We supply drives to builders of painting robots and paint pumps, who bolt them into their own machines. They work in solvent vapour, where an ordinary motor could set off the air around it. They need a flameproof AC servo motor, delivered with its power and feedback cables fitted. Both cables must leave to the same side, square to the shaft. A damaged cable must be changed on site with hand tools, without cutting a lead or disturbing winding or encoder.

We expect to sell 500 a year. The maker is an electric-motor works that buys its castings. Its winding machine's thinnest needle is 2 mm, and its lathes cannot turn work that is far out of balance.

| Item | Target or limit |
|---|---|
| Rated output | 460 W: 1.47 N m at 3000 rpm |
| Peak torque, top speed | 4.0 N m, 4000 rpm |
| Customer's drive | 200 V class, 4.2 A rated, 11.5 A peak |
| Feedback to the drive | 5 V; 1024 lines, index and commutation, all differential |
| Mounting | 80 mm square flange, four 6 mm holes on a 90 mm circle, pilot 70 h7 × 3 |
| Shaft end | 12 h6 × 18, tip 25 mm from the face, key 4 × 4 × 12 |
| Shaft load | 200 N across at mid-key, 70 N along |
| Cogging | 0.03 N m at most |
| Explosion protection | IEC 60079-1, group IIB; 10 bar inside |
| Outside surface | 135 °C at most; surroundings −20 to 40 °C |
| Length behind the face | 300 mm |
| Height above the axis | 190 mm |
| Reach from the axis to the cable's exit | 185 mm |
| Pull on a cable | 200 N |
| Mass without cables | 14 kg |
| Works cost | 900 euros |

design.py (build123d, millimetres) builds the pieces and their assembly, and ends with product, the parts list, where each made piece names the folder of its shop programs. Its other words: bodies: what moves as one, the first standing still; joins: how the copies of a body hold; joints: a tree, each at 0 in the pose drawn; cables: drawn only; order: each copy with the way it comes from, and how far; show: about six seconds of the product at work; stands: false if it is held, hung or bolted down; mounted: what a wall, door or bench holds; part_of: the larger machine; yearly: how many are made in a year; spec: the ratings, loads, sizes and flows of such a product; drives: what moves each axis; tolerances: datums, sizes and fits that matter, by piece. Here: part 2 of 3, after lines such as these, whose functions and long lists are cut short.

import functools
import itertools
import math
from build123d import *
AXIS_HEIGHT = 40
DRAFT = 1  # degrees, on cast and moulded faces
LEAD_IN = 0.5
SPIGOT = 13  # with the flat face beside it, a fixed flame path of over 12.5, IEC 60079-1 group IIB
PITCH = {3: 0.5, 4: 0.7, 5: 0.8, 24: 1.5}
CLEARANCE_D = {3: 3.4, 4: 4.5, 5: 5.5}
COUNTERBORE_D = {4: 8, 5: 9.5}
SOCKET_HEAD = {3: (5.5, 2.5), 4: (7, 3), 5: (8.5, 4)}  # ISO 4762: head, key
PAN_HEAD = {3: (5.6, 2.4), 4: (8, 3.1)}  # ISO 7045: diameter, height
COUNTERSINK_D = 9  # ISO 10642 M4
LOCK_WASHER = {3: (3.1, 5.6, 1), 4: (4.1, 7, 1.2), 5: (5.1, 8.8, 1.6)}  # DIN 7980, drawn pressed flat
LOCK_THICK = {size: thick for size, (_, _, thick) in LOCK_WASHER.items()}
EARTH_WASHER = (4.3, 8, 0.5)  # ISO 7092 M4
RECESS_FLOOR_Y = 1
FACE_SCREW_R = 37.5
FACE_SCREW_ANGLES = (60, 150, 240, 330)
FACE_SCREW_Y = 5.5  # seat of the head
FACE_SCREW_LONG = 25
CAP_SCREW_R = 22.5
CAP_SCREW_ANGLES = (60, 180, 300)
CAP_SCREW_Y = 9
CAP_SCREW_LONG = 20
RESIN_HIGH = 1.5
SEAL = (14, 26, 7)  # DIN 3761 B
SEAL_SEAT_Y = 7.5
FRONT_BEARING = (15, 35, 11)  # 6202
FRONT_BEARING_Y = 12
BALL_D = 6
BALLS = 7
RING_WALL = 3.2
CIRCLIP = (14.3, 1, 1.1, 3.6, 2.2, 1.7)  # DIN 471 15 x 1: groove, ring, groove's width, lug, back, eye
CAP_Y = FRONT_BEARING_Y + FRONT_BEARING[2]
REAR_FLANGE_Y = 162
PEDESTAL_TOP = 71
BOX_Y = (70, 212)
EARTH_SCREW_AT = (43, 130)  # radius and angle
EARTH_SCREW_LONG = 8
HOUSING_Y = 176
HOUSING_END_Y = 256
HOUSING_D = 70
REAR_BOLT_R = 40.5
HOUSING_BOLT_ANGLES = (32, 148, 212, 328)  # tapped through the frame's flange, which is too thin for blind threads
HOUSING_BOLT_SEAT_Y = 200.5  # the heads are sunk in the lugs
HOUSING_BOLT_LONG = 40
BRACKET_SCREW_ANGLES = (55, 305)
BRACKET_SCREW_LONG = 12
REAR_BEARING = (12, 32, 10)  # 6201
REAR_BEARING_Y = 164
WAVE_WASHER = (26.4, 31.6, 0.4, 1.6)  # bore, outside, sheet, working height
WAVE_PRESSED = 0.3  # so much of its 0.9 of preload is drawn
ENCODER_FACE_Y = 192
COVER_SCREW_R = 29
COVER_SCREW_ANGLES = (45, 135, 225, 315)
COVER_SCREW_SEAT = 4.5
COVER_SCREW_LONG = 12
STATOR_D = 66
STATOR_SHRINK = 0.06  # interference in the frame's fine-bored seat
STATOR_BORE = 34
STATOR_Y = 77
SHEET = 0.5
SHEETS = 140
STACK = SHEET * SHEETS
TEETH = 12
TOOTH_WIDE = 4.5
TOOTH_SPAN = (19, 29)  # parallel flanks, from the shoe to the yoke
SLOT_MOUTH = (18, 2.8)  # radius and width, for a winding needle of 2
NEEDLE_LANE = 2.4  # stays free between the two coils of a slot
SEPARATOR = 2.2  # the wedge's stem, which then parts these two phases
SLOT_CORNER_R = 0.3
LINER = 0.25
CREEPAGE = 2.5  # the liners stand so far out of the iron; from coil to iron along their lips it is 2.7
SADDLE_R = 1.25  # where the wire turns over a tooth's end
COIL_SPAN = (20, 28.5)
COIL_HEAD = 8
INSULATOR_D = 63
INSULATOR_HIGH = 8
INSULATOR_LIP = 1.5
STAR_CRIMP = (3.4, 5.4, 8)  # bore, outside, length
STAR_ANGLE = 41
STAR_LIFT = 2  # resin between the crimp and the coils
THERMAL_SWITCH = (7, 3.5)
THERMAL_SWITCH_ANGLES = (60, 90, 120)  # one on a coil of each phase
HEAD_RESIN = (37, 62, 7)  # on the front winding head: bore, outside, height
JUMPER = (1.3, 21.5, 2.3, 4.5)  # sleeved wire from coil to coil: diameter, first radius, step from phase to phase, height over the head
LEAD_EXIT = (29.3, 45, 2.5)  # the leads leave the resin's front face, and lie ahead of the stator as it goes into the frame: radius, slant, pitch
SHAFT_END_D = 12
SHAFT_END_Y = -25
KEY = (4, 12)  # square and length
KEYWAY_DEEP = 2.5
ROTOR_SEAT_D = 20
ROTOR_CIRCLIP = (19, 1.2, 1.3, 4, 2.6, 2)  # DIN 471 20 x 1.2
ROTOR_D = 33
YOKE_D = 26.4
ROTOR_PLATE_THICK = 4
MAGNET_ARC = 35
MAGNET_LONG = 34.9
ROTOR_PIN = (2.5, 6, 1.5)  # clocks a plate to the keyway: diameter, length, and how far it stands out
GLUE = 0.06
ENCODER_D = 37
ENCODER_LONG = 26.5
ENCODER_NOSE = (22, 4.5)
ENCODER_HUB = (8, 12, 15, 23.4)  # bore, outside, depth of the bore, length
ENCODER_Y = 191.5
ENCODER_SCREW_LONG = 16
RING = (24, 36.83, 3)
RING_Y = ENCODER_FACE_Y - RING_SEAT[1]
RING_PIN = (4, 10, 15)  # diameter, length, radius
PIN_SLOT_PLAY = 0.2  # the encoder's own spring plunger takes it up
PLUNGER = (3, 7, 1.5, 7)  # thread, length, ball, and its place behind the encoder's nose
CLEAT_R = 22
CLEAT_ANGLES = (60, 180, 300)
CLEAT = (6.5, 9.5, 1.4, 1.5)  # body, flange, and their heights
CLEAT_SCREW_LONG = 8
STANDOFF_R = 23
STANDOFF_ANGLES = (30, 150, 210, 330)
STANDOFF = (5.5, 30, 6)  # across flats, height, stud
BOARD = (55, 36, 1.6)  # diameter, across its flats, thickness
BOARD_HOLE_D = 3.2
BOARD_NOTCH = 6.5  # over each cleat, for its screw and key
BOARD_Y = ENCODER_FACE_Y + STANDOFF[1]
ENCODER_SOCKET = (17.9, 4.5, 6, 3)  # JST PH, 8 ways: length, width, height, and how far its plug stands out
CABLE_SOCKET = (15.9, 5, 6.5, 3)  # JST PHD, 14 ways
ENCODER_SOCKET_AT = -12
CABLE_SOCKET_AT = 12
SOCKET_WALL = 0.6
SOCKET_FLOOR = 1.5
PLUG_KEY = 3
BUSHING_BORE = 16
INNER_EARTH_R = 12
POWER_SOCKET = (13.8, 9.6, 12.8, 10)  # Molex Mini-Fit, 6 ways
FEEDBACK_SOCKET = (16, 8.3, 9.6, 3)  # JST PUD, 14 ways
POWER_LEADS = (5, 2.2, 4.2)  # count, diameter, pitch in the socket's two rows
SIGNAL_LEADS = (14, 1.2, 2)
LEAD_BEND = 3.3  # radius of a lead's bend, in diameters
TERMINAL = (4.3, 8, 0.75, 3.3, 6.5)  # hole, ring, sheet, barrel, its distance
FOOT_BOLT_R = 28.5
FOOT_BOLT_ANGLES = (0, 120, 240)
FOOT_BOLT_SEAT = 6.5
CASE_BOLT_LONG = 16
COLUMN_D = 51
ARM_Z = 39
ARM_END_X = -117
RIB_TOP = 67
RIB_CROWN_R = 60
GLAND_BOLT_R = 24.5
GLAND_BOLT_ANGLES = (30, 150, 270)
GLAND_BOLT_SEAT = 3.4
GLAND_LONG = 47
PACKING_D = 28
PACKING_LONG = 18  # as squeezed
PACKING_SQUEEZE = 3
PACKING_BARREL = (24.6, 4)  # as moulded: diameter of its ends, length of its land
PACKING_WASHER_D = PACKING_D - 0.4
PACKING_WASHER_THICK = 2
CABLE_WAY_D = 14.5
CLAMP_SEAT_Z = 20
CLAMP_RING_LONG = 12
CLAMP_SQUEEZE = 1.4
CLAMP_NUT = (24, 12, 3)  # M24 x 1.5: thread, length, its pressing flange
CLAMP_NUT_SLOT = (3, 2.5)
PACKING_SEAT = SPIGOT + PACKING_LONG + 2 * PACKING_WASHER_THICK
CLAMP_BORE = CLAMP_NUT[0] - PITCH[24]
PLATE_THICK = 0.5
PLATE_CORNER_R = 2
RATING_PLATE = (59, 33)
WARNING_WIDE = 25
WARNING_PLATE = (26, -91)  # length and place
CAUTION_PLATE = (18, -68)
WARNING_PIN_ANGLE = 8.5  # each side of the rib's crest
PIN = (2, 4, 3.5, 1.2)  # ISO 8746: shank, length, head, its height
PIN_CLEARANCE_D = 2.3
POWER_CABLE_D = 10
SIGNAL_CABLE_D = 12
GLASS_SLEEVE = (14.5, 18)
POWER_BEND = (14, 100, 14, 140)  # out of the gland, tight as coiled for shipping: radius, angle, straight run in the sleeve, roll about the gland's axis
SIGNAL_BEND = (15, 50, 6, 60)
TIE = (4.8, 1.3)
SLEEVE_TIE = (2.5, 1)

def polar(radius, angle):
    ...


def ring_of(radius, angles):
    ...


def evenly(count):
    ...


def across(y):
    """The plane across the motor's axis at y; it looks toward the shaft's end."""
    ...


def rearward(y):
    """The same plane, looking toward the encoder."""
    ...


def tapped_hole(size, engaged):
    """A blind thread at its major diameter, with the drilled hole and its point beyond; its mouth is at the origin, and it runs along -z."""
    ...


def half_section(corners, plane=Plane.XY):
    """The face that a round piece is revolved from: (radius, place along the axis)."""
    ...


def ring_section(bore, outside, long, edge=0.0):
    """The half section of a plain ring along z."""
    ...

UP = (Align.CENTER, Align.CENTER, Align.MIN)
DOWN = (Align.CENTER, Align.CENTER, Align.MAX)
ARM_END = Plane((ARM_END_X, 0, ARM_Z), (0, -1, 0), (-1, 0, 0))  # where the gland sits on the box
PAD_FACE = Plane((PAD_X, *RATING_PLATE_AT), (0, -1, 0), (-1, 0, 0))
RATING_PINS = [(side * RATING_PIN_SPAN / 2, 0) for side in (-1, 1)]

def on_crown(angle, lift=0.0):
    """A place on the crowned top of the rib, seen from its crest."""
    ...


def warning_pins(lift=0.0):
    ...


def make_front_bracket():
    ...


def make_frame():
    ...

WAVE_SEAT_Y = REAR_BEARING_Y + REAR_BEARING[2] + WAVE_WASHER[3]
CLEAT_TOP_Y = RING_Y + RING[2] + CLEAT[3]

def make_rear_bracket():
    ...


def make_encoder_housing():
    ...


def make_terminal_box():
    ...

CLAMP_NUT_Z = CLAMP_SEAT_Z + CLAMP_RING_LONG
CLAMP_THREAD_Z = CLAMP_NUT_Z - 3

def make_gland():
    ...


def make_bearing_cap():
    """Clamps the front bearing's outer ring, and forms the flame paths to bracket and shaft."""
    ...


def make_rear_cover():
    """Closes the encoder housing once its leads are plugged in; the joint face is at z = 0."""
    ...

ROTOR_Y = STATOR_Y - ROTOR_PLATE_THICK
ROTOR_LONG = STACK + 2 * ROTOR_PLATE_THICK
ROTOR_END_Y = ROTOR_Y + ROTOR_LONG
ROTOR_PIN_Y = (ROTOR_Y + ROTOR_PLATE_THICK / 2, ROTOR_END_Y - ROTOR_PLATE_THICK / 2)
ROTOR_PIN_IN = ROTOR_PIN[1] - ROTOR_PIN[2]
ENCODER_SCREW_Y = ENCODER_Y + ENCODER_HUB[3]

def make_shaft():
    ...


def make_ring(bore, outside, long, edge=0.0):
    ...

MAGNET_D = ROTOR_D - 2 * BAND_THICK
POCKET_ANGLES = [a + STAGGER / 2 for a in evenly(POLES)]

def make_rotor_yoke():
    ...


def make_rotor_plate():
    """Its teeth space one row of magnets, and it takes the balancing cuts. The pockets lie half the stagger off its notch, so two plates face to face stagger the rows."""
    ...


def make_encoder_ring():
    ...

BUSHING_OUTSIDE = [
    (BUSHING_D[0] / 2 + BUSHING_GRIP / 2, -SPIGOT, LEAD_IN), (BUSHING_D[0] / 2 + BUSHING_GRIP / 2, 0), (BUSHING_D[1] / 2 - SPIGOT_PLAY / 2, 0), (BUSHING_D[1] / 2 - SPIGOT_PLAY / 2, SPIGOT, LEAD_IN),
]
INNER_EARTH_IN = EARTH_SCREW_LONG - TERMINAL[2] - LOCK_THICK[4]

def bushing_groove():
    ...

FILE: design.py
def make_lead_bushing():
    """Parts the box from the chamber under it, and centres the box on its pedestal."""
    thread = tapped_hole(4, INNER_EARTH_IN)
    with BuildPart() as bushing:
        revolve(half_section([(BUSHING_BORE / 2, -SPIGOT, LEAD_IN), *BUSHING_OUTSIDE, (BUSHING_BORE / 2, SPIGOT, LEAD_IN)], Plane.XZ), Axis.Z)
        revolve(bushing_groove(), Axis.Z, mode=Mode.SUBTRACT)
        with Locations((0, INNER_EARTH_R, SPIGOT)):
            add(thread, mode=Mode.SUBTRACT)
    return bushing.part


CLAMP_NUT_BORE = [(CABLE_WAY_D / 2, 0, LEAD_IN), (CABLE_WAY_D / 2, CLAMP_NUT[2]), (GLASS_SLEEVE[1] / 2, CLAMP_NUT[2]), (GLASS_SLEEVE[1] / 2, CLAMP_NUT[1], LEAD_IN)]
CLAMP_NUT_OUTSIDE = [(CLAMP_NUT[0] / 2, 0, 1), (CLAMP_NUT[0] / 2, CLAMP_NUT[1], 1)]


def make_clamp_nut():
    with BuildPart() as nut:
        revolve(half_section(CLAMP_NUT_OUTSIDE + CLAMP_NUT_BORE[::-1], Plane.XZ), Axis.Z)
        with BuildSketch(Plane.XY.offset(CLAMP_NUT[1])):  # for a pin spanner
            Rectangle(2 * CLAMP_NUT[0], CLAMP_NUT_SLOT[0])
        extrude(amount=-CLAMP_NUT_SLOT[1], mode=Mode.SUBTRACT)
    return nut.part


# ---- Rubber and washers in the glands


def packing(cable_d):
    """A barrel, drawn as moulded. With the gland bolted home it is 14% shorter, fills its seat, and necks the cable by 6 to 11%."""
    (end_d, land), long = PACKING_BARREL, PACKING_LONG + PACKING_SQUEEZE
    outside = [(end_d / 2, 0), (PACKING_D / 2, (long - land) / 2), (PACKING_D / 2, (long + land) / 2), (end_d / 2, long)]
    with BuildPart() as ring:
        revolve(half_section([(cable_d / 2, 0, LEAD_IN), *outside, (cable_d / 2, long, LEAD_IN)], Plane.XZ), Axis.Z)
    return ring.part


def make_power_packing():
    return packing(POWER_CABLE_D)


def make_signal_packing():
    return packing(SIGNAL_CABLE_D)


def clamp_ring(cable_d):
    """Drawn as moulded; the nut squeezes it 10%. Its neck lines the nut's hole, so that the cable meets no steel."""
    with BuildPart() as ring:
        revolve(ring_section(cable_d, CLAMP_BORE, CLAMP_RING_LONG + CLAMP_SQUEEZE, LEAD_IN), Axis.Z)
        with BuildSketch(Plane.XY.offset(CLAMP_RING_LONG)):
            Circle(CABLE_WAY_D / 2)
            Circle(cable_d / 2, mode=Mode.SUBTRACT)
        extrude(amount=CLAMP_SQUEEZE / 2 + CLAMP_NUT[2])
    return ring.part


def make_power_clamp_ring():
    return clamp_ring(POWER_CABLE_D)


def make_signal_clamp_ring():
    return clamp_ring(SIGNAL_CABLE_D)


def make_packing_washer():
    return make_ring(CABLE_WAY_D, PACKING_WASHER_D, PACKING_WASHER_THICK)


# ---- Stator: a tooth lies along +x, and the slot beside it is drawn about its own middle line

HALF_PITCH = 180 / TEETH
COIL_INNER = TOOTH_WIDE / 2 + LINER  # half the width of the coil's window


def in_slot(radial, beside):
    """A point given from a tooth's middle line, seen from the middle line of the next slot."""
    c, s = polar(1, HALF_PITCH)
    return radial * c + beside * s, beside * c - radial * s


def both_flanks(points):
    """A slot's outline from its lower flank; the last point lies on the middle line."""
    return points + [(x, -y) for x, y in points[-2::-1]]


def slot_floor(radial):
    return radial / polar(1, HALF_PITCH)[0], 0


SLOT = both_flanks([
    (STATOR_BORE / 2 - 1.5, -SLOT_MOUTH[1] / 2), (SLOT_MOUTH[0], -SLOT_MOUTH[1] / 2),
    in_slot(TOOTH_SPAN[0], TOOTH_WIDE / 2), in_slot(TOOTH_SPAN[1], TOOTH_WIDE / 2), slot_floor(TOOTH_SPAN[1]),
])
SHOE = (Vector(SLOT[2]) - Vector(SLOT[1])).normalized()  # along the underside of a tooth's shoe
LIP_ANGLE = SHOE.get_angle(Vector(in_slot(1, 0)))
LINER_LONG = STACK + 2 * CREEPAGE
SADDLE_HIGH = CREEPAGE + SADDLE_R
LINER_BEND_R = LINER  # inside
WEDGE_LONG = STACK + 2 * COIL_HEAD


def liner_line(t):
    """So far off the iron: from the slot's mouth under the shoe, along the flank, to the middle of the floor."""
    edge = (SLOT[1][0] - t * SHOE.Y, SLOT[1][1] + t * SHOE.X)
    heel = in_slot(TOOTH_SPAN[0] + t * math.tan(math.radians(LIP_ANGLE / 2)), TOOTH_WIDE / 2 + t)
    return [edge, heel, in_slot(TOOTH_SPAN[1] - t, TOOTH_WIDE / 2 + t), slot_floor(TOOTH_SPAN[1] - t)]


def on_stem(radial):
    """Where the stem's flank lies so far out along the tooth beside it."""
    c, s = polar(1, HALF_PITCH)
    return (radial - s * SEPARATOR / 2) / c, -SEPARATOR / 2


WEDGE_FLANK = [*liner_line(LINER)[:2], in_slot(COIL_SPAN[0], COIL_INNER), on_stem(COIL_SPAN[0]), on_stem(TOOTH_SPAN[1] - LINER)]
WEDGE_OUTLINE = WEDGE_FLANK + [(x, -y) for x, y in WEDGE_FLANK[::-1]]


def make_lamination():
    with BuildSketch() as slot:
        Polygon(*SLOT, align=None)
        fillet([v for v in slot.vertices() if v.X > TOOTH_SPAN[1] - 1 and abs(v.Y) > 1], SLOT_CORNER_R)
    with BuildPart() as lamination:
        with BuildSketch():
            Circle(STATOR_D / 2 + STATOR_SHRINK / 2)
            Circle(STATOR_BORE / 2, mode=Mode.SUBTRACT)
            with PolarLocations(0, TEETH, HALF_PITCH):
                add(slot.sketch, mode=Mode.SUBTRACT)
        extrude(amount=SHEET)
    return lamination.part


def make_slot_liner():
    """A strip of film, folded to the slot's floor and flanks, with a lip under each shoe."""
    back, front = [both_flanks(liner_line(t)) for t in (0, LINER)]
    with BuildPart() as liner:
        with BuildSketch():
            with BuildLine():
                FilletPolyline(*back, radius=LINER_BEND_R + LINER)
                FilletPolyline(*front, radius=LINER_BEND_R)
                Line(back[0], front[0])
                Line(back[-1], front[-1])
            make_face()
        extrude(amount=LINER_LONG, dir=(0, 0, 1))
    return liner.part


def make_slot_wedge():
    """A T: its head lies on the liner's lips and shuts the slot, and its stem parts the two phases from head to head."""
    with BuildPart() as wedge:
        with BuildSketch():
            Polygon(*WEDGE_OUTLINE, align=None)
        extrude(amount=WEDGE_LONG, dir=(0, 0, 1))
    return wedge.part


def make_end_insulator():
    """A wall round the winding's head, and on each tooth a saddle with a lip; the liners' ends overlap the saddles."""
    with BuildPart() as saddle:
        with BuildSketch():
            with Locations((TOOTH_SPAN[0], 0)):
                Rectangle(TOOTH_SPAN[1] - TOOTH_SPAN[0] + 0.5, TOOTH_WIDE, align=(Align.MIN, Align.CENTER))
        extrude(amount=SADDLE_HIGH, taper=DRAFT)
        fillet(saddle.edges().filter_by(Axis.X).group_by(Axis.Z)[-1], SADDLE_R)
        with BuildSketch():
            with Locations((COIL_SPAN[0], 0)):
                Rectangle(INSULATOR_LIP, TOOTH_WIDE, align=(Align.MAX, Align.CENTER))
        extrude(amount=COIL_HEAD - 1, taper=DRAFT)
    with BuildPart() as insulator:
        with BuildSketch():
            Circle(INSULATOR_D / 2)
            RegularPolygon(TOOTH_SPAN[1], TEETH, major_radius=False, rotation=HALF_PITCH, mode=Mode.SUBTRACT)
        extrude(amount=INSULATOR_HIGH, taper=DRAFT)
        with PolarLocations(0, TEETH):
            add(saddle.part)
    return insulator.part


def make_coil():
    """The space that the turns on one tooth fill; its middle is at z = 0."""
    with BuildPart() as coil:
        for radial in COIL_SPAN:
            half = (radial * polar(1, HALF_PITCH)[1] - NEEDLE_LANE / 2) / polar(1, HALF_PITCH)[0]
            with BuildSketch(Plane.YZ.offset(radial)):
                RectangleRounded(2 * half, STACK + 2 * COIL_HEAD, half - 1.5)
        loft(ruled=True)
        with BuildSketch(Plane.YZ):
            RectangleRounded(2 * COIL_INNER, STACK + 2 * SADDLE_HIGH, SADDLE_R)
        extrude(amount=STATOR_D, mode=Mode.SUBTRACT)
    return coil.part


HEAD_R = sum(COIL_SPAN) / 2
ON_HEAD_SWITCHES = [Pos(*p) for p in ring_of(HEAD_R, THERMAL_SWITCH_ANGLES)]
ON_HEAD_STAR = Rot(0, 0, STAR_ANGLE) * Pos(HEAD_R, -STAR_CRIMP[2] / 2, STAR_CRIMP[1] / 2 + STAR_LIFT) * Rot(-90, 0, 0)


def make_head_resin():
    """Embeds the jumpers, the star point, the thermal switches and the leads' roots; the wires' own room is not cut from it"""
    with BuildPart() as resin:
        revolve(ring_section(*HEAD_RESIN), Axis.Z)
        with Locations(*ON_HEAD_SWITCHES):
            Cylinder(THERMAL_SWITCH[0] / 2, THERMAL_SWITCH[1], align=UP, mode=Mode.SUBTRACT)
        with Locations(ON_HEAD_STAR):
            Cylinder(STAR_CRIMP[1] / 2, STAR_CRIMP[2], align=UP, mode=Mode.SUBTRACT)
    return resin.part


# ---- Plates and board


def make_rating_plate():
    with BuildPart() as plate:
        with BuildSketch():
            RectangleRounded(*RATING_PLATE, PLATE_CORNER_R)
            with Locations(*RATING_PINS):
                Circle(PIN_CLEARANCE_D / 2, mode=Mode.SUBTRACT)
        extrude(amount=PLATE_THICK)
    return plate.part


def crowned_plate(long):
    """Rolled to the crown of the rib; the middle of its underside is the origin."""
    with BuildPart() as plate:
        with BuildSketch(Plane.YZ):
            with Locations((0, -RIB_CROWN_R)):
                Circle(RIB_CROWN_R + PLATE_THICK)
                Circle(RIB_CROWN_R, mode=Mode.SUBTRACT)
        extrude(amount=long / 2, both=True)
        with BuildSketch():
            RectangleRounded(long, WARNING_WIDE, PLATE_CORNER_R)
        extrude(amount=3, both=True, mode=Mode.INTERSECT)
        with Locations(*[on_crown(side * WARNING_PIN_ANGLE) for side in (-1, 1)]):
            Cylinder(PIN_CLEARANCE_D / 2, 3, mode=Mode.SUBTRACT)
    return plate.part


def make_warning_plate():
    return crowned_plate(WARNING_PLATE[0])


def make_caution_plate():
    return crowned_plate(CAUTION_PLATE[0])


def make_driver_board():
    """Two RS-422 line drivers for the encoder's six channels."""
    with BuildPart() as board:
        with BuildSketch():
            Circle(BOARD[0] / 2)
            Rectangle(BOARD[0], BOARD[1], mode=Mode.INTERSECT)
            with Locations(*ring_of(STANDOFF_R, STANDOFF_ANGLES)):
                Circle(BOARD_HOLE_D / 2, mode=Mode.SUBTRACT)
            with Locations(*[Rot(0, 0, 180 - a) * Pos(CLEAT_R + BOARD_NOTCH, 0) for a in CLEAT_ANGLES]):
                SlotCenterToCenter(2 * BOARD_NOTCH, BOARD_NOTCH, mode=Mode.SUBTRACT)
        extrude(amount=BOARD[2])
    return board.part


# ---- Bought pieces


def shank(size, long):
    return half_section([(0, 0), (size / 2, 0), (size / 2, -long, 0.12 * size), (0, -long)], Plane.XZ)


def make_socket_screw(size, long):
    head, key = SOCKET_HEAD[size]
    with BuildPart() as screw:
        Cylinder(head / 2, size, align=UP)
        chamfer(screw.edges().sort_by(Axis.Z)[-1], 0.08 * size)
        revolve(shank(size, long), Axis.Z)
        with BuildSketch(Plane.XY.offset(size)):
            RegularPolygon(key / 2, 6, major_radius=False)
        extrude(amount=-0.55 * size, mode=Mode.SUBTRACT)
    return screw.part


def make_countersunk_screw():
    with BuildPart() as screw:
        revolve(shank(4, BRACKET_SCREW_LONG), Axis.Z)
        Cone(4 / 2, COUNTERSINK_D / 2, (COUNTERSINK_D - 4) / 2, align=DOWN)
        with BuildSketch():
            RegularPolygon(2.5 / 2, 6, major_radius=False)
        extrude(amount=-1.8, mode=Mode.SUBTRACT)
    return screw.part


def make_pan_screw(size, long):
    head, high = PAN_HEAD[size]
    with BuildPart() as screw:
        Cylinder(head / 2, high, align=UP)
        fillet(screw.edges().sort_by(Axis.Z)[-1], 0.55 * high)
        revolve(shank(size, long), Axis.Z)
        with BuildSketch(Plane.XY.offset(high)):
            Rectangle(size, 0.22 * size)
            Rectangle(0.22 * size, size)
        extrude(amount=-0.6 * high, mode=Mode.SUBTRACT)
    return screw.part


def make_lock_washer(size):
    bore, outside, thick = LOCK_WASHER[size]
    with BuildPart() as washer:
        revolve(ring_section(bore, outside, thick), Axis.Z)
        with Locations(Location((outside / 2, 0, thick / 2), (30, 0, 0))):
            Box(outside / 2, 0.3, 4 * thick, mode=Mode.SUBTRACT)
    return washer.part


def make_inner_ring(bearing):
    """With its balls."""
    bore, outside, wide = bearing
    track = (bore + outside) / 4
    with BuildPart() as ring:
        revolve(ring_section(bore, bore + 2 * RING_WALL, wide, 0.3), Axis.Z)
        with Locations((0, 0, wide / 2)):
            Torus(track, BALL_D / 2 - 0.05, mode=Mode.SUBTRACT)
            with PolarLocations(track, BALLS):
                Sphere(BALL_D / 2, rotation=(0, 0, 90))
    return ring.part


def make_outer_ring(bearing):
    """With its two seals."""
    bore, outside, wide = bearing
    with BuildPart() as ring:
        revolve(ring_section(outside - 2 * RING_WALL, outside, wide, 0.3), Axis.Z)
        with Locations((0, 0, 0.7), (0, 0, wide - 0.7)):
            Cylinder(outside / 2 - 1, 0.6)
            Cylinder(bore / 2 + RING_WALL + 0.05, 0.6, mode=Mode.SUBTRACT)
        with Locations((0, 0, wide / 2)):
            Torus((bore + outside) / 4, BALL_D / 2 + 0.03, mode=Mode.SUBTRACT)
    return ring.part


def make_lip_seal():
    """Its steel case looks outward, from z = 0; its lip is smaller than the shaft."""
    r, room, wide = SEAL[0] / 2, (SEAL[1] - SEAL[0]) / 2, SEAL[2]
    case = [(0.93, 0), (1, 0.1), (1, 0.9), (0.93, 1), (0.76, 1), (0.72, 0.95), (0.72, 0.28)]
    lip = [(0.3, 0.28), (0.25, 0.42), (0.3, 0.56), (0.3, 0.76), (0.36, 0.8), (0.36, 0.88), (0.3, 0.95), (0.23, 0.95), (-0.03, 0.72), (0.12, 0.28), (0.12, 0)]
    with BuildPart() as seal:
        revolve(half_section([(r + a * room, b * wide) for a, b in case] + [(r + a * wide, b * wide) for a, b in lip], Plane.XZ), Axis.Z)
    return seal.part


def make_wave_washer():
    bore, outside, sheet, high = WAVE_WASHER
    wave = (high + WAVE_PRESSED - sheet) / 2
    rims = [Edge.make_spline([(*polar(d / 2, a), wave + polar(wave, 3 * a)[0]) for a in evenly(36)], periodic=True) for d in (bore, outside)]
    with BuildPart() as washer:
        extrude(Face.make_surface_from_curves(*rims), amount=sheet, dir=(0, 0, 1))
    return washer.part


def make_circlip(sizes):
    groove, thick, _, lug, back, eye = sizes
    inner, gap = groove / 2, 1.5 * back
    with BuildPart() as ring:
        with BuildSketch():
            with Locations((0, 0.2 * back)):
                Circle(inner + 0.8 * back)
            with Locations((0, -0.6 * inner)):
                Rectangle(3 * gap, inner + lug, align=(Align.CENTER, Align.MAX))
            Circle(inner + lug, mode=Mode.INTERSECT)
            Circle(inner, mode=Mode.SUBTRACT)
            Rectangle(gap, 2 * inner, align=(Align.CENTER, Align.MAX), mode=Mode.SUBTRACT)
            with Locations((-gap, -inner - 1.2), (gap, -inner - 1.2)):
                Circle(eye / 2, mode=Mode.SUBTRACT)
        extrude(amount=thick)
    return ring.part


def make_key():
    with BuildPart() as key:
        Box(KEY[1], KEY[0], KEY[0], align=UP)
        chamfer(key.edges(), 0.3)
    return key.part


def make_magnet():
    with BuildPart() as magnet:
        with BuildSketch(Plane.XZ):
            with Locations((YOKE_D / 2 + GLUE, 0)):
                Rectangle((MAGNET_D - YOKE_D) / 2 - GLUE, MAGNET_LONG, align=Align.MIN)
        revolve(axis=Axis.Z, revolution_arc=MAGNET_ARC)
    return magnet.part


def make_thermal_switch():
    with BuildPart() as switch:
        Cylinder(THERMAL_SWITCH[0] / 2, THERMAL_SWITCH[1], align=UP)
        fillet(switch.edges().sort_by(Axis.Z)[-1], 1)
    return switch.part


PLUNGER_AT = Plane((RING_PIN[0] / 2 + PIN_SLOT_PLAY, RING_PIN[2], PLUNGER[3]), (0, 1, 0), (-1, 0, 0)).location


def make_encoder_body():
    """The nose is at z = 0. The slot takes the ring's pin, and the plunger presses that pin on the far flank: it slides with the shaft's growth and run-out, but has no backlash."""
    with BuildPart() as body:
        revolve(half_section([
            (ENCODER_HUB[1] / 2 + 0.05, 0), (ENCODER_NOSE[0] / 2, 0, LEAD_IN), (ENCODER_NOSE[0] / 2, ENCODER_NOSE[1]), (ENCODER_D / 2, ENCODER_NOSE[1], LEAD_IN),
            (ENCODER_D / 2, ENCODER_LONG, LEAD_IN), (ENCODER_HUB[1] / 2 + 0.05, ENCODER_LONG)], Plane.XZ), Axis.Z)
        with BuildSketch():
            with Locations((PIN_SLOT_PLAY / 2, ENCODER_D / 2)):
                SlotCenterToCenter(2 * (ENCODER_D / 2 - RING_PIN[2] + 1), RING_PIN[0] + PIN_SLOT_PLAY, rotation=90)
        extrude(amount=RING_PIN[1] + 1.5, mode=Mode.SUBTRACT)
        with Locations(PLUNGER_AT):
            Hole(PLUNGER[0] / 2, ENCODER_D / 2)
    return body.part


def make_encoder_plunger():
    """Its nose is at z = 0, and its ball is pressed in by half its stroke."""
    size, long, ball, _ = PLUNGER
    with BuildPart() as plunger:
        Cylinder(size / 2, long, align=DOWN)
        chamfer(plunger.edges().filter_by(GeomType.CIRCLE), 0.08 * size)
        with Locations((0, 0, PIN_SLOT_PLAY - ball / 2)):
            Sphere(ball / 2)
        with Locations((0, 0, -long)):
            Box(size, 0.4, 1, mode=Mode.SUBTRACT)
    return plunger.part


def make_encoder_hub():
    bore, outside, deep, long = ENCODER_HUB
    with BuildPart() as hub:
        revolve(half_section([(bore / 2, 0, 0.3), (outside / 2, 0), (outside / 2, long), (CLEARANCE_D[3] / 2, long), (CLEARANCE_D[3] / 2, deep), (bore / 2, deep)], Plane.XZ), Axis.Z)
    return hub.part


def make_dowel(d, long):
    with BuildPart() as dowel:
        Cylinder(d / 2, long, align=UP)
        chamfer(dowel.edges().filter_by(GeomType.CIRCLE), 0.1 * d)
    return dowel.part


def make_cleat():
    """The flange's underside is at z = 0; the body stops short of the bracket, so that the flange presses."""
    body, flange, low, high = CLEAT
    with BuildPart() as cleat:
        revolve(half_section([(CLEARANCE_D[3] / 2, -low), (body / 2, -low), (body / 2, 0), (flange / 2, 0), (flange / 2, high), (CLEARANCE_D[3] / 2, high)], Plane.XZ), Axis.Z)
    return cleat.part

def make_standoff():
    flats, high, stud = STANDOFF
    undercut = 1.5 * PITCH[3]
    with BuildPart() as standoff:
        Cylinder(0.59 * flats, high, align=UP)
        chamfer(standoff.edges().filter_by(GeomType.CIRCLE), 0.08 * flats)
        with BuildSketch():
            RegularPolygon(flats / 2, 6, major_radius=False, rotation=30)
        extrude(amount=high, mode=Mode.INTERSECT)
        with Locations((0, 0, high)):
            Cylinder(3 / 2, stud, align=DOWN, mode=Mode.SUBTRACT)
        Cylinder(3 / 2 - 0.65 * PITCH[3], undercut, align=DOWN)
        with Locations((0, 0, -undercut)):
            Cylinder(3 / 2, stud - undercut, align=DOWN)
        chamfer(standoff.edges().group_by(Axis.Z)[0], 0.6 * PITCH[3])
    return standoff.part


def make_socket(sizes):
    long, wide, high, _ = sizes
    with BuildPart() as socket:
        Box(long, wide, high, align=UP)
        with BuildSketch(Plane.XY.offset(SOCKET_FLOOR)):
            Rectangle(long - 2 * SOCKET_WALL, wide - 2 * SOCKET_WALL)
            Rectangle(PLUG_KEY, wide, align=(Align.CENTER, Align.MIN))
        extrude(amount=high, mode=Mode.SUBTRACT)
    return socket.part


def make_plug(sizes):
    long, wide, high, proud = sizes
    with BuildPart() as plug:
        with BuildSketch():
            Rectangle(long - 2 * SOCKET_WALL, wide - 2 * SOCKET_WALL)
            Rectangle(PLUG_KEY, wide / 2, align=(Align.CENTER, Align.MIN))
        extrude(amount=high - SOCKET_FLOOR + proud)
    return plug.part


def contacts(leads):
    """The places of a socket's pins: pair by pair along x."""
    count, _, pitch = leads
    pairs = math.ceil(count / 2)
    return [(pitch * (k // 2 - (pairs - 1) / 2), pitch * (0.5 - k % 2)) for k in range(count)]


def make_potting(leads):
    """Fills the bushing to the brim, round the leads and the socket's pins that they are soldered to."""
    with BuildPart() as resin:
        with Locations((0, 0, SPIGOT)):
            Cylinder(BUSHING_BORE / 2, 2 * SPIGOT - LEAD_IN, align=DOWN)
        revolve(bushing_groove(), Axis.Z)
        with Locations(*contacts(leads)):
            Cylinder(leads[1] / 2, 2 * SPIGOT, mode=Mode.SUBTRACT)
    return resin.part


def make_earth_terminal():
    """A ring terminal with its barrel bent upright."""
    hole, ring, sheet, barrel, away = TERMINAL
    with BuildPart() as terminal:
        with BuildSketch():
            Circle(ring / 2)
            with Locations((0, away / 2)):
                SlotCenterToCenter(away, barrel, rotation=90)
            Circle(hole / 2, mode=Mode.SUBTRACT)
        extrude(amount=sheet)
        with BuildSketch(Plane.XY.offset(sheet)):
            with Locations((0, away)):
                Circle(barrel / 2 - 0.05)
                Circle(POWER_LEADS[1] / 2, mode=Mode.SUBTRACT)
        extrude(amount=away)
    return terminal.part


def make_drive_pin():
    d, long, head, high = PIN
    with BuildPart() as pin:
        with BuildSketch(Plane.XZ):
            with BuildLine():
                TangentArc((0, high), (head / 2, 0), tangent=(1, 0))
                Polyline((head / 2, 0), (0, 0), (0, high))
            make_face()
        revolve(axis=Axis.Z)
        revolve(shank(d, long), Axis.Z)
    return pin.part


def make_face_resin():
    """Fills a counterbore of the flange, flush with its face."""
    with BuildPart() as resin:
        Cylinder(COUNTERBORE_D[4] / 2, FACE_SCREW_Y - 4, align=DOWN)
    return resin.part


def make_cap_resin():
    with BuildPart() as resin:
        Cylinder(COUNTERBORE_D[4] / 2 + 0.4, RESIN_HIGH, align=UP)
        fillet(resin.edges().sort_by(Axis.Z)[-1], RESIN_HIGH - 0.2)
        Cylinder(COUNTERBORE_D[4] / 2, CAP_SCREW_Y - 4 - RECESS_FLOOR_Y, align=DOWN)
    return resin.part


SLEEVE_START_Z = CLAMP_NUT_Z + CLAMP_NUT[2]
BEND_START_Z = CLAMP_NUT_Z + CLAMP_NUT[1]


def sleeve_path(bend):
    """The cable's way out of the gland, in the gland's coordinates; it bends toward +x."""
    radius, angle, run, _ = bend
    with BuildLine(Plane.XZ, mode=Mode.PRIVATE) as path:
        straight = Line((0, SLEEVE_START_Z), (0, BEND_START_Z))
        arc = CenterArc((radius, BEND_START_Z), radius, 180, -angle)
        Line(arc @ 1, arc @ 1 + (arc % 1) * run)
    return Wire(path.edges())


def make_glass_sleeve(bend):
    with BuildPart() as sleeve:
        with BuildSketch(Plane.XY.offset(SLEEVE_START_Z)):
            Circle(GLASS_SLEEVE[1] / 2)
            Circle(GLASS_SLEEVE[0] / 2, mode=Mode.SUBTRACT)
        sweep(path=sleeve_path(bend))
    return sleeve.part


def make_cable_tie(bundle, strap):
    """Closed round a bundle along z, with its head at +x."""
    wide, thick = strap
    with BuildPart() as tie:
        Cylinder(bundle / 2 + thick, wide)
        with Locations((bundle / 2 + 0.6 * wide, 0, 0)):
            Box(1.2 * wide, 1.6 * wide, 1.6 * wide)
        fillet(tie.faces().sort_by(Axis.X)[-1].edges(), thick / 2)
        Cylinder(bundle / 2, 2 * wide, mode=Mode.SUBTRACT)
    return tie.part


# ---- Places in the product

MOTOR = Pos(0, 0, AXIS_HEIGHT)
BOXES = [MOTOR * Pos(0, y, PEDESTAL_TOP) for y in BOX_Y]
GLANDS = [box * ARM_END.location for box in BOXES]
BENDS = [gland * Rot(0, 0, bend[3]) for gland, bend in zip(GLANDS, (POWER_BEND, SIGNAL_BEND))]
FRONT, REAR, UPWARD, LEFT = [0, -1, 0], [0, 1, 0], [0, 0, 1], [-1, 0, 0]


def to_front(y, x=0.0, z=0.0):
    """A place on the motor whose z looks toward the shaft's end."""
    return MOTOR * Pos(x, 0, z) * across(y).location


def to_rear(y, x=0.0, z=0.0):
    return MOTOR * Pos(x, 0, z) * rearward(y).location


def at(place, x=0.0, y=0.0, z=0.0):
    return (place * Pos(x, y, z)).position


HEAD_Y = STATOR_Y - COIL_HEAD
HEAD = to_front(HEAD_Y)
ROTOR_PLATES = [to_rear(ROTOR_Y), to_front(ROTOR_END_Y)]
POCKETS = [plate * Rot(0, 0, a) * Pos(0, 0, ROTOR_PLATE_THICK + (STACK / 2 - MAGNET_LONG) / 2) for plate in ROTOR_PLATES for a in POCKET_ANGLES]
INNER_EARTHS = [box * Pos(0, INNER_EARTH_R, SPIGOT) * Rot(0, 0, 90) for box in BOXES]
BOARD_TOP = to_rear(BOARD_Y + BOARD[2])


# ---- Wiring

JACKET_END_Z = -PACKING_SEAT - 2
PHASES = {"red": (90, 180, 270, 360), "white": (120, 210, 300, 390), "black": (60, 150, 240, 330)}  # U, V, W: their teeth, from the lead to the star
COIL_SIDE = 11  # degrees from a tooth's middle to where the wire leaves its coil
SIGNAL_COLOURS = ("red", "black", "blue", "light blue", "yellow", "light yellow", "green", "light green", "purple", "pink", "brown", "orange", "grey", "white")  # 5 V, 0 V, and the pairs A, B, Z, U, V, W
FEEDBACK_PINS = SIGNAL_COLOURS[::-1]  # contact by contact, in the rear box's socket and its plug alike

# A tie: the bundle's middle, its heading and its twist. In a turn, a bare number is the cable's place in the next tie.
POWER_TIES = ((287, 176, 14, 113, -42), (119, -26, 23, -58, -8))
POWER_WAY = [
    (-149, 121, 177), (-79, 151, 176), (-19, 153, 153), (90, 127, 123), (128, 82, 70), (149, 21, 21), (168, -36, 9), (200, -73, 16), (240, -81, 28), (283, -57, 33), (339, 38, 8),
    2, (237, 234, 6), (122, 232, 15), (69, 167, 15), (75, 81, 11), (94, 24, 15), 2, (161, -74, 19), (212, -97, 29), (248, -90, 38), (276, -48, 44), (293, 64, 31),
    3, (232, 230, 20), (126, 245, 21), (64, 183, 12), (64, 80, 7), (92, 10, 23), 1, (144, -74, 31), (178, -99, 50), (225, -90, 65), (281, -27, 64), (298, 77, 46),
    0, (236, 234, 28), (121, 261, 17), (51, 181, 10), (61, 82, 17), (98, 16, 30), 0, (156, -61, 32), (206, -71, 35), (264, -51, 35), (297, 6, 30), (304, 90, 15),
    1, (240, 240, 13), (137, 256, 8), (78, 179, 6), (84, 86, 13), (105, 21, 21), 3, (157, -53, 25), (205, -61, 33), (252, -39, 38), (281, 14, 36), (264, 96, 14), (222, 153, 6),
]
SIGNAL_TIES = ((136, -56, 50, -62, -53), (213, 103, 16, 138, 22))
SIGNAL_WAY = [
    (-189, 181, 176), (-187, 133, 183), (-187, 93, 177), (-186, 47, 168), (-168, 26, 180), (-129, 38, 193), (-82, 89, 183), (-8, 121, 153), (58, 98, 132), (83, 45, 101), (93, -15, 55),
    2, (154, -99, 38), (210, -118, 25), (270, -107, 8), (303, -41, 12), (279, 44, 11), 1, (146, 155, 7), (75, 120, 21), (58, 69, 30), (74, 25, 35),
    3, (174, -87, 41), (214, -108, 35), (254, -98, 28), (279, -37, 19), (259, 32, 22), 3, (123, 119, 19), (81, 98, 25), (70, 66, 35), (84, 29, 49),
    1, (151, -99, 51), (199, -122, 39), (245, -117, 36), (294, -53, 21), (271, 36, 24), 0, (135, 141, 21), (76, 118, 34), (65, 79, 48), (93, 32, 58),
    0, (165, -108, 59), (203, -138, 40), (265, -108, 20), (280, -38, 7), (262, 33, 10), 2, (188, 121, 10),
]


def tie_place(tie, turned):
    return Plane(tie[:3], UPWARD, (*polar(1, tie[3]), 0)).location * Rot(0, 0, turned)


def coiled(way, ties, d):
    points, next_tie = [], itertools.cycle(ties)
    for point in way:
        if isinstance(point, int):
            tie = next(next_tie)
            points.append((at(tie_place(tie, tie[4] + 90 * point), d / math.sqrt(2)), (*polar(1, tie[3]), 0)))
        else:
            points.append(Vector(point))
    return points


def bundle(d):
    return d * (1 + math.sqrt(2))


def cable(d, finish, points):
    """A point is a place, or a place and a direction; without one, the cable heads from the point before to the one after."""
    places = [Vector(p[0]) if len(tuple(p)) == 2 else Vector(p) for p in points]
    through = []
    for k, point in enumerate(points):
        before, after = places[max(k - 1, 0)], places[min(k + 1, len(places) - 1)]
        way = Vector(point[1]) if len(tuple(point)) == 2 else sum((step.normalized() for step in (places[k] - before, after - places[k]) if step.length), Vector())
        through.append(["stator", [round(v, 2) for v in places[k]], [round(v, 3) for v in way.normalized()]])
    return {"d": d, "finish": finish, "through": through}


def out_of_gland(place, bend):
    path = sleeve_path(bend)
    turned = lambda way: at(place, *way) - place.position
    return [(at(place, z=JACKET_END_Z), LEFT), (at(place, z=BEND_START_Z), LEFT), *[(at(place, *(path @ t)), turned(path % t)) for t in (0.6, 0.8, 1)]]


def to_socket(box, leads, k):
    """The end of a motor's lead: up through the bushing's resin to a pin of the socket."""
    return [(at(box, *contacts(leads)[k], z), UPWARD) for z in (-SPIGOT - 2, SPIGOT)]


def from_plug(box, leads, socket, k):
    """A core of the cable: out of its plug, round the corner and along the arm into the jacket."""
    (x, y), top, bend = contacts(leads)[k], SPIGOT + socket[2] + socket[3], LEAD_BEND * leads[1]
    level, close = max(ARM_Z, top + bend + leads[2]) + 0.7 * x, 0.6
    return [
        (at(box, x, y, top), UPWARD), (at(box, x, y, level - bend + 0.2), UPWARD), (at(box, x - bend, y, level), LEFT),
        (at(box, ARM_END_X - JACKET_END_Z + 8, close * y, ARM_Z + close * x), LEFT), (at(box, ARM_END_X - JACKET_END_Z - 2, close * y, ARM_Z + close * x), LEFT),
    ]


def on_head(angle, radius, clear=0.0):
    return at(HEAD, *polar(radius, angle), clear)


def out_of_resin(root, lane):
    """A lead's way from its root through the resin's front face, outside the jumpers, and up into the pedestal; the leads lie side by side in lanes."""
    (radius, slant, pitch), bend = LEAD_EXIT, LEAD_BEND * POWER_LEADS[1]
    ahead, up = polar(1, slant)
    mouth = on_head(math.degrees(math.acos(lane * pitch / radius)), radius, HEAD_RESIN[2])
    return [root, (mouth, (0, -ahead, up)), (mouth + Vector(0, up - 1, ahead) * bend, UPWARD)]


def earth_wire(box, terminal):
    barrel = at(terminal, 0, TERMINAL[4], TERMINAL[2])
    return [(barrel, UPWARD), (barrel + Vector(0, 0, 12), UPWARD), (at(box, -COLUMN_D / 2, 6, ARM_Z - 2), LEFT), (at(box, ARM_END_X - JACKET_END_Z, 3.5, ARM_Z), LEFT)]


def winding():
    """Leads, jumpers and star point, and the three thermal switches in series."""
    wire, first_r, step, high = JUMPER
    lead_d, cables = POWER_LEADS[1], []
    for k, ((colour, teeth), contact, lane) in enumerate(zip(PHASES.items(), (2, 0, 4), (0, -1, 1))):
        finish, radius, root = f"{colour} plastic", first_r + step * k, teeth[0] + math.copysign(COIL_SIDE, 90 - teeth[0])
        lead = out_of_resin(on_head(root, COIL_SPAN[1] - 0.5), lane)
        cables.append(cable(lead_d, finish, lead + to_socket(BOXES[0], POWER_LEADS, contact)))
        for a, b in zip(teeth, teeth[1:]):
            arc = [on_head(a + (b - a) * t, radius, high) for t in (0.25, 0.5, 0.75)]
            cables.append(cable(wire, finish, [(on_head(a + COIL_SIDE, radius), FRONT), *arc, (on_head(b - COIL_SIDE, radius), REAR)]))
        arc = [on_head(a, radius, high) for a in range(teeth[-1] + COIL_SIDE, 360 + STAR_ANGLE - 2 * COIL_SIDE, 15)]
        crimp = [(at(HEAD * ON_HEAD_STAR, *polar(0.8, 120 * k), z), Plane(HEAD * ON_HEAD_STAR).z_dir) for z in (0, STAR_CRIMP[2] - 1)]
        cables.append(cable(wire, finish, [(on_head(teeth[-1] - COIL_SIDE * 0.8, radius), FRONT), *arc, *crimp]))
    rim, half = HEAD_R + THERMAL_SWITCH[0] / 2, THERMAL_SWITCH[1] / 2
    for a, b in zip(THERMAL_SWITCH_ANGLES, THERMAL_SWITCH_ANGLES[1:]):
        cables.append(cable(wire, "yellow plastic", [on_head(a + 8, HEAD_R + 0.5, half), on_head(b - 8, HEAD_R + 0.5, half)]))
    for a, contact, lane in zip(THERMAL_SWITCH_ANGLES[::2], (3, 1), (2, -2)):
        lead = out_of_resin(on_head(a, rim, half), lane)
        lead.append((lead[-1][0] + Vector(0, 0, 6), UPWARD))  # it stays in front while the phases cross behind it
        cables.append(cable(lead_d, "yellow plastic", lead + to_socket(BOXES[0], POWER_LEADS, contact)))
    return cables


def wiring():
    power, signal = coiled(POWER_WAY, POWER_TIES, POWER_CABLE_D), coiled(SIGNAL_WAY, SIGNAL_TIES, SIGNAL_CABLE_D)
    cables = [
        cable(POWER_CABLE_D, "dark grey rubber", out_of_gland(BENDS[0], POWER_BEND) + power),
        cable(SIGNAL_CABLE_D, "dark grey rubber", out_of_gland(BENDS[1], SIGNAL_BEND) + signal),
        *[cable(POWER_LEADS[1], "green plastic", earth_wire(box, terminal)) for box, terminal in zip(BOXES, INNER_EARTHS)],
        *winding(),
        *[cable(POWER_LEADS[1], f"{colour} plastic", from_plug(BOXES[0], POWER_LEADS, POWER_SOCKET, k)) for k, colour in enumerate(("white", "yellow", "red", "yellow", "black"))],
        *[cable(SIGNAL_LEADS[1], f"{colour} plastic", from_plug(BOXES[1], SIGNAL_LEADS, FEEDBACK_SOCKET, k)) for k, colour in enumerate(FEEDBACK_PINS)],
    ]
    for k in range(8):  # the encoder's own leads
        x = 2 * k - 7
        start = at(MOTOR, -x / 2, ENCODER_Y + ENCODER_LONG - 2, -math.sqrt((ENCODER_D / 2) ** 2 - (x / 2) ** 2))
        pin = at(BOARD_TOP, x, ENCODER_SOCKET_AT, ENCODER_SOCKET[2] + ENCODER_SOCKET[3])
        cables.append(cable(1, f"{SIGNAL_COLOURS[1 - k if k < 2 else 2 * k - 2]} plastic", [(start, (0, 0, -1)), (at(MOTOR, -0.8 * x, BOARD_Y + 2, -24), REAR), (pin + Vector(0, 5, -6), UPWARD), (pin, FRONT)]))
    for colour, (x, row) in zip(SIGNAL_COLOURS, contacts(SIGNAL_LEADS)):  # from the board's plug, in a short bow over its edge, to the rear box's socket
        pin = at(BOARD_TOP, x, CABLE_SOCKET_AT + row, CABLE_SOCKET[2] + CABLE_SOCKET[3])
        bend, lead = LEAD_BEND * SIGNAL_LEADS[1] + 1 - row, to_socket(BOXES[1], SIGNAL_LEADS, FEEDBACK_PINS.index(colour))
        bow = [(pin, REAR), (pin + Vector(0, bend, bend), UPWARD), (pin + Vector(0, 0, 2 * bend), FRONT), (Vector(pin.X, BOARD_Y, pin.Z + 2 * bend), FRONT)]
        cables.append(cable(SIGNAL_LEADS[1], f"{colour} plastic", [*bow, (Vector(pin.X, lead[0][0].Y, AXIS_HEIGHT + HOUSING_D / 2), UPWARD), *lead]))
    for jacket, colours, d in ((cables[0], (*PHASES, "green", "yellow", "yellow"), POWER_LEADS[1]), (cables[1], (*SIGNAL_COLOURS, "green"), SIGNAL_LEADS[1])):  # the cores at the free ends
        end, way = map(Vector, jacket["through"][-1][1:])
        for colour, angle in zip(colours, evenly(len(colours))):
            side, up = polar(1, angle)
            fan = way.cross(Vector(UPWARD)) * side + Vector(0, 0, up)
            cables.append(cable(d, f"{colour} plastic", [(end + fan * 3, way), end + way * 18 + fan * 4 + Vector(0, 0, 2), end + way * 36 + fan * 6 + Vector(0, 0, 6)]))
    return cables


if __name__ == "__main__":
    lamination, liner, wedge, coil, insulator = make_lamination(), make_slot_liner(), make_slot_wedge(), make_coil(), make_end_insulator()
    box, gland, bushing, nut, packing_washer = make_terminal_box(), make_gland(), make_lead_bushing(), make_clamp_nut(), make_packing_washer()
    magnet, rotor_plate, cleat, standoff, pin = make_magnet(), make_rotor_plate(), make_cleat(), make_standoff(), make_drive_pin()
    small_lock_washer, earth_lock_washer, cover_lock_washer, lock_washer = map(make_lock_washer, (3, 4, 4, 5))
    warning_plate, caution_plate, terminal = make_warning_plate(), make_caution_plate(), make_earth_terminal()
    face_screw, cap_screw, cover_screw = make_socket_screw(4, FACE_SCREW_LONG), make_socket_screw(4, CAP_SCREW_LONG), make_socket_screw(4, COVER_SCREW_LONG)
    case_bolt, housing_bolt, bracket_screw = make_socket_screw(5, CASE_BOLT_LONG), make_socket_screw(5, HOUSING_BOLT_LONG), make_countersunk_screw()
    cleat_screw, board_screw, earth_screw = make_socket_screw(3, CLEAT_SCREW_LONG), make_pan_screw(3, STANDOFF[2]), make_pan_screw(4, EARTH_SCREW_LONG)
    face_resin, cap_resin = make_face_resin(), make_cap_resin()
    thermal_switch, rotor_pin = make_thermal_switch(), make_dowel(*ROTOR_PIN[:2])
    power_tie, signal_tie = make_cable_tie(bundle(POWER_CABLE_D), TIE), make_cable_tie(bundle(SIGNAL_CABLE_D), TIE)
    face_screws, cap_screws = ring_of(FACE_SCREW_R, FACE_SCREW_ANGLES), ring_of(CAP_SCREW_R, CAP_SCREW_ANGLES)
    cleats, standoffs = ring_of(CLEAT_R, CLEAT_ANGLES), ring_of(STANDOFF_R, STANDOFF_ANGLES)
    housing_seats = [to_rear(HOUSING_BOLT_SEAT_Y, *p) for p in ring_of(REAR_BOLT_R, HOUSING_BOLT_ANGLES)]
    cover_seats = [to_rear(HOUSING_END_Y + COVER_SCREW_SEAT, *p) for p in ring_of(COVER_SCREW_R, COVER_SCREW_ANGLES)]
    foot_seats = [b * Pos(*p, FOOT_BOLT_SEAT) for b in BOXES for p in ring_of(FOOT_BOLT_R, FOOT_BOLT_ANGLES)]
    gland_seats = [g * Pos(*p, GLAND_BOLT_SEAT) for g in GLANDS for p in ring_of(GLAND_BOLT_R, GLAND_BOLT_ANGLES)]
    cleat_seats, board_seats = [to_rear(CLEAT_TOP_Y, *p) for p in cleats], [to_rear(BOARD_Y + BOARD[2], *p) for p in standoffs]
    earth_seats = [*[place * Pos(0, 0, TERMINAL[2]) for place in INNER_EARTHS], to_front(REAR_FLANGE_Y - EARTH_WASHER[2], *polar(*EARTH_SCREW_AT))]
    on_washer = {size: Pos(0, 0, thick) for size, thick in LOCK_THICK.items()}
    packing_seat, clamp_seat = Pos(0, 0, PACKING_WASHER_THICK - PACKING_SEAT - PACKING_SQUEEZE / 2), Pos(0, 0, CLAMP_SEAT_Z - CLAMP_SQUEEZE / 2)
    signal_path = sleeve_path(SIGNAL_BEND)
    sleeve_tie_place = BENDS[1] * Plane(signal_path @ 1 - (signal_path % 1) * SLEEVE_TIE[0] * 0.6, (0, 1, 0), signal_path % 1).location

    assembly = Compound(children=[
        MOTOR * make_frame(),  # Frame-1
        MOTOR * make_front_bracket(),  # Front bracket-1
        MOTOR * make_rear_bracket(),  # Rear bracket-1
        MOTOR * make_encoder_housing(),  # Encoder housing-1
        to_rear(HOUSING_END_Y) * make_rear_cover(),  # Rear cover-1
        MOTOR * Pos(0, CAP_Y, 0) * make_bearing_cap(),  # Bearing cap-1
        *[to_rear(STATOR_Y + k * SHEET) * lamination for k in range(SHEETS)],  # Lamination
        *[place * insulator for place in (to_front(STATOR_Y), to_rear(STATOR_Y + STACK))],  # End insulator
        *[to_rear(STATOR_Y - CREEPAGE) * Rot(0, 0, a + HALF_PITCH) * liner for a in evenly(TEETH)],  # Slot liner
        *[to_rear(HEAD_Y) * Rot(0, 0, a + HALF_PITCH) * wedge for a in evenly(TEETH)],  # Slot wedge
        *[to_front(STATOR_Y + STACK / 2) * Rot(0, 0, a) * coil for a in evenly(TEETH)],  # Stator coil
        *[HEAD * place * thermal_switch for place in ON_HEAD_SWITCHES],  # Thermal switch
        HEAD * ON_HEAD_STAR * make_ring(*STAR_CRIMP, 0.3),  # Star crimp-1
        HEAD * make_head_resin(),  # Head resin-1
        MOTOR * make_shaft(),  # Shaft-1
        MOTOR * Pos(0, SHAFT_END_Y + KEY[1] / 2, SHAFT_END_D / 2 - KEYWAY_DEEP) * Rot(0, 0, 90) * make_key(),  # Key-1
        *[MOTOR * Pos(0, y, ROTOR_SEAT_D / 2 - ROTOR_PIN_IN) * rotor_pin for y in ROTOR_PIN_Y],  # Rotor pin
        *[place * rotor_plate for place in ROTOR_PLATES],  # Rotor plate
        to_rear(STATOR_Y) * make_rotor_yoke(),  # Rotor yoke-1
        *[pocket * Rot(0, 0, -MAGNET_ARC / 2) * magnet for pocket in POCKETS],  # Rotor magnet
        to_rear(ROTOR_Y) * make_ring(MAGNET_D, ROTOR_D, ROTOR_LONG),  # Rotor band-1
        to_rear(ROTOR_END_Y) * make_circlip(ROTOR_CIRCLIP),  # Rotor circlip-1
        to_rear(FRONT_BEARING_Y) * make_inner_ring(FRONT_BEARING),  # Front bearing inner ring-1
        to_rear(FRONT_BEARING_Y) * make_outer_ring(FRONT_BEARING),  # Front bearing outer ring-1
        to_rear(REAR_BEARING_Y) * make_inner_ring(REAR_BEARING),  # Rear bearing inner ring-1
        to_rear(REAR_BEARING_Y) * make_outer_ring(REAR_BEARING),  # Rear bearing outer ring-1
        to_front(FRONT_BEARING_Y) * make_circlip(CIRCLIP),  # Circlip-1
        to_front(WAVE_SEAT_Y + WAVE_PRESSED / 2) * make_wave_washer(),  # Wave washer-1
        to_rear(SEAL_SEAT_Y - SEAL[2]) * make_lip_seal(),  # Lip seal-1
        *[to_front(FACE_SCREW_Y, *p) * face_screw for p in face_screws],  # Face screw
        *[to_front(CAP_SCREW_Y, *p) * cap_screw for p in cap_screws],  # Cap screw
        *[to_front(0, *p) * face_resin for p in face_screws],  # Face screw resin
        *[to_front(RECESS_FLOOR_Y, *p) * cap_resin for p in cap_screws],  # Cap screw resin
        *[to_rear(HOUSING_Y - 0.2, *p) * bracket_screw for p in ring_of(REAR_BOLT_R, BRACKET_SCREW_ANGLES)],  # Bracket screw
        to_rear(RING_Y) * make_encoder_ring(),  # Encoder ring-1
        to_rear(RING_Y, 0, RING_PIN[2]) * make_dowel(*RING_PIN[:2]),  # Ring pin-1
        to_rear(ENCODER_Y) * make_encoder_body(),  # Encoder body-1
        to_rear(ENCODER_Y) * make_encoder_hub(),  # Encoder hub-1
        to_rear(ENCODER_Y) * PLUNGER_AT * make_encoder_plunger(),  # Encoder plunger-1
        *[seat * small_lock_washer for seat in [to_rear(ENCODER_SCREW_Y), *cleat_seats, *board_seats]],  # Small lock washer
        to_rear(ENCODER_SCREW_Y) * on_washer[3] * make_socket_screw(3, ENCODER_SCREW_LONG),  # Encoder screw-1
        *[to_rear(RING_Y + RING[2], *p) * cleat for p in cleats],  # Cleat
        *[seat * on_washer[3] * cleat_screw for seat in cleat_seats],  # Cleat screw
        *[to_rear(ENCODER_FACE_Y, *p) * standoff for p in standoffs],  # Standoff
        to_rear(BOARD_Y) * make_driver_board(),  # Driver board-1
        *[seat * on_washer[3] * board_screw for seat in board_seats],  # Board screw
        BOARD_TOP * Pos(0, ENCODER_SOCKET_AT) * make_socket(ENCODER_SOCKET),  # Encoder socket-1
        BOARD_TOP * Pos(0, ENCODER_SOCKET_AT, SOCKET_FLOOR) * make_plug(ENCODER_SOCKET),  # Encoder plug-1
        BOARD_TOP * Pos(0, CABLE_SOCKET_AT) * make_socket(CABLE_SOCKET),  # Signal socket-1
        BOARD_TOP * Pos(0, CABLE_SOCKET_AT, SOCKET_FLOOR) * make_plug(CABLE_SOCKET),  # Signal plug-1
        *[seat * cover_lock_washer for seat in cover_seats],  # Cover lock washer
        *[seat * on_washer[4] * cover_screw for seat in cover_seats],  # Cover screw
        *[seat * lock_washer for seat in housing_seats + foot_seats + gland_seats],  # Lock washer
        *[seat * on_washer[5] * housing_bolt for seat in housing_seats],  # Housing bolt
        *[seat * on_washer[5] * case_bolt for seat in foot_seats],  # Foot bolt
        *[seat * on_washer[5] * case_bolt for seat in gland_seats],  # Gland bolt
        *[b * bushing for b in BOXES],  # Lead bushing
        BOXES[0] * make_potting(POWER_LEADS),  # Power potting-1
        BOXES[1] * make_potting(SIGNAL_LEADS),  # Signal potting-1
        BOXES[0] * Pos(0, 0, SPIGOT) * make_socket(POWER_SOCKET),  # Power socket-1
        BOXES[0] * Pos(0, 0, SPIGOT + SOCKET_FLOOR) * make_plug(POWER_SOCKET),  # Power plug-1
        BOXES[1] * Pos(0, 0, SPIGOT) * make_socket(FEEDBACK_SOCKET),  # Feedback socket-1
        BOXES[1] * Pos(0, 0, SPIGOT + SOCKET_FLOOR) * make_plug(FEEDBACK_SOCKET),  # Feedback plug-1
        *[place * terminal for place in INNER_EARTHS],  # Earth terminal
        *[seat * earth_lock_washer for seat in earth_seats],  # Earth lock washer
        *[seat * on_washer[4] * earth_screw for seat in earth_seats],  # Earth screw
        to_front(REAR_FLANGE_Y, *polar(*EARTH_SCREW_AT)) * make_ring(*EARTH_WASHER),  # Earth washer-1
        *[b * box for b in BOXES],  # Terminal box
        *[g * Pos(0, 0, z) * packing_washer for z in (-PACKING_SEAT, -SPIGOT - PACKING_WASHER_THICK) for g in GLANDS],  # Packing washer
        GLANDS[0] * packing_seat * make_power_packing(),  # Power packing-1
        GLANDS[1] * packing_seat * make_signal_packing(),  # Signal packing-1
        *[g * gland for g in GLANDS],  # Gland
        GLANDS[0] * clamp_seat * make_power_clamp_ring(),  # Power clamp ring-1
        GLANDS[1] * clamp_seat * make_signal_clamp_ring(),  # Signal clamp ring-1
        *[g * Pos(0, 0, CLAMP_NUT_Z) * nut for g in GLANDS],  # Clamp nut
        BENDS[0] * make_glass_sleeve(POWER_BEND),  # Power sleeve-1
        BENDS[1] * make_glass_sleeve(SIGNAL_BEND),  # Signal sleeve-1
        sleeve_tie_place * make_cable_tie(GLASS_SLEEVE[1], SLEEVE_TIE),  # Sleeve tie-1
        MOTOR * PAD_FACE.location * make_rating_plate(),  # Rating plate-1
        *[b * Pos(WARNING_PLATE[1], 0, RIB_TOP) * warning_plate for b in BOXES],  # Warning plate
        *[b * Pos(CAUTION_PLATE[1], 0, RIB_TOP) * caution_plate for b in BOXES],  # Caution plate
        *[MOTOR * PAD_FACE.location * Pos(*p, PLATE_THICK) * pin for p in RATING_PINS],  # Drive pin
        *[b * place * pin for b in BOXES for place in warning_pins(PLATE_THICK)],  # Drive pin
        *[tie_place(tie, head) * power_tie for tie, head in zip(POWER_TIES, (90, 230))],  # Power cable tie
        *[tie_place(tie, head) * signal_tie for tie, head in zip(SIGNAL_TIES, (110, 100))],  # Signal cable tie
    ])


def copies(name, last, first=1):
    return [f"{name}-{k}" for k in range(first, last + 1)]


def put(names, way, travel):
    return {"put": [names] if isinstance(names, str) else names, "from": way, "travel": travel}


def in_place(names, how):
    return {"put": names, "in_place": how}


def made(folder, material, finish, **more):
    return {"folder": folder, "material": material, "finish": finish, **more}


def bought(name, material, finish, grams, **more):
    return {"bought": name, "material": material, "finish": finish, "grams": grams, **more}


def band(d, place, size):
    """The tolerance of a diameter that is held to other limits than the shop's usual ones."""
    return {"d": d, "at": list(place), "size": size}


def thread(male, size, start, end, place=Pos()):
    return {"male": male, "d": size, "pitch": PITCH[size], "from": list(at(place, z=start)), "to": list(at(place, z=end))}


IRON, PAINT = "cast iron", "#333335 paint"
ENCODER = "optical servo encoder 37 mm, blind bore 8, 1024 pulses with index and UVW for 8 poles, open collector, 5 V 150 mA"
COIL_OF_SLOT = [f"Stator coil-{(TEETH // 2 - k) % TEETH + 1}" for k in range(TEETH)]
MAGNETS = copies("Rotor magnet", len(POCKETS))
SWITCHES = copies("Thermal switch", len(THERMAL_SWITCH_ANGLES))

product = {
    "name": "Flameproof AC servo motor, 460 W, with two elbow terminal boxes",
    "yearly": 500,
    "pieces": {
        "Frame": made("frame", IRON, PAINT),
        "Front bracket": made("front_bracket", IRON, PAINT),  # the flange's face and pilot are masked and stay bare, like all joint faces
        "Rear bracket": made("rear_bracket", IRON, PAINT),
        "Encoder housing": made("encoder_housing", IRON, PAINT),
        "Rear cover": made("rear_cover", IRON, PAINT),
        "Terminal box": made("terminal_box", IRON, PAINT),
        "Gland": made("gland", IRON, PAINT, threads=[thread(False, CLAMP_NUT[0], GLAND_LONG, CLAMP_THREAD_Z)]),
        "Bearing cap": made("bearing_cap", IRON, "cast iron"),
        "Shaft": made("shaft", "steel C45", "bright steel"),
        "Rotor yoke": made("rotor_yoke", "steel C45", "bright steel"),
        "Rotor plate": made("rotor_plate", "brass C360", "brass"),
        "Lamination": made("lamination", "electrical steel M400-50A", "grey steel"),
        "End insulator": made("end_insulator", "PBT-GF30 V0", "ivory plastic"),
        "Slot liner": made("slot_liner", "PET", "white plastic"),
        "Slot wedge": made("slot_wedge", "phenolic laminate", "brown plastic"),
        "Encoder ring": made("encoder_ring", "aluminium 6061-T6", "aluminium"),
        "Driver board": made("driver_board", "FR4", "green plastic"),
        "Lead bushing": made("lead_bushing", "brass C360", "brass"),
        "Packing washer": made("packing_washer", "stainless steel 304", "stainless steel"),
        "Power packing": made("power_packing", "rubber CR", "black rubber"),  # 60 Shore A
        "Signal packing": made("signal_packing", "rubber CR", "black rubber"),
        "Power clamp ring": made("power_clamp_ring", "rubber NBR", "black rubber"),  # 90 Shore A
        "Signal clamp ring": made("signal_clamp_ring", "rubber NBR", "black rubber"),
        "Clamp nut": made("clamp_nut", "free-cutting steel 11SMnPb30", "zinc steel", threads=[thread(True, CLAMP_NUT[0], 0, CLAMP_NUT[1])]),
        "Rating plate": made("rating_plate", "aluminium 5052-H32", "aluminium"),
        "Warning plate": made("warning_plate", "aluminium 5052-H32", "aluminium"),
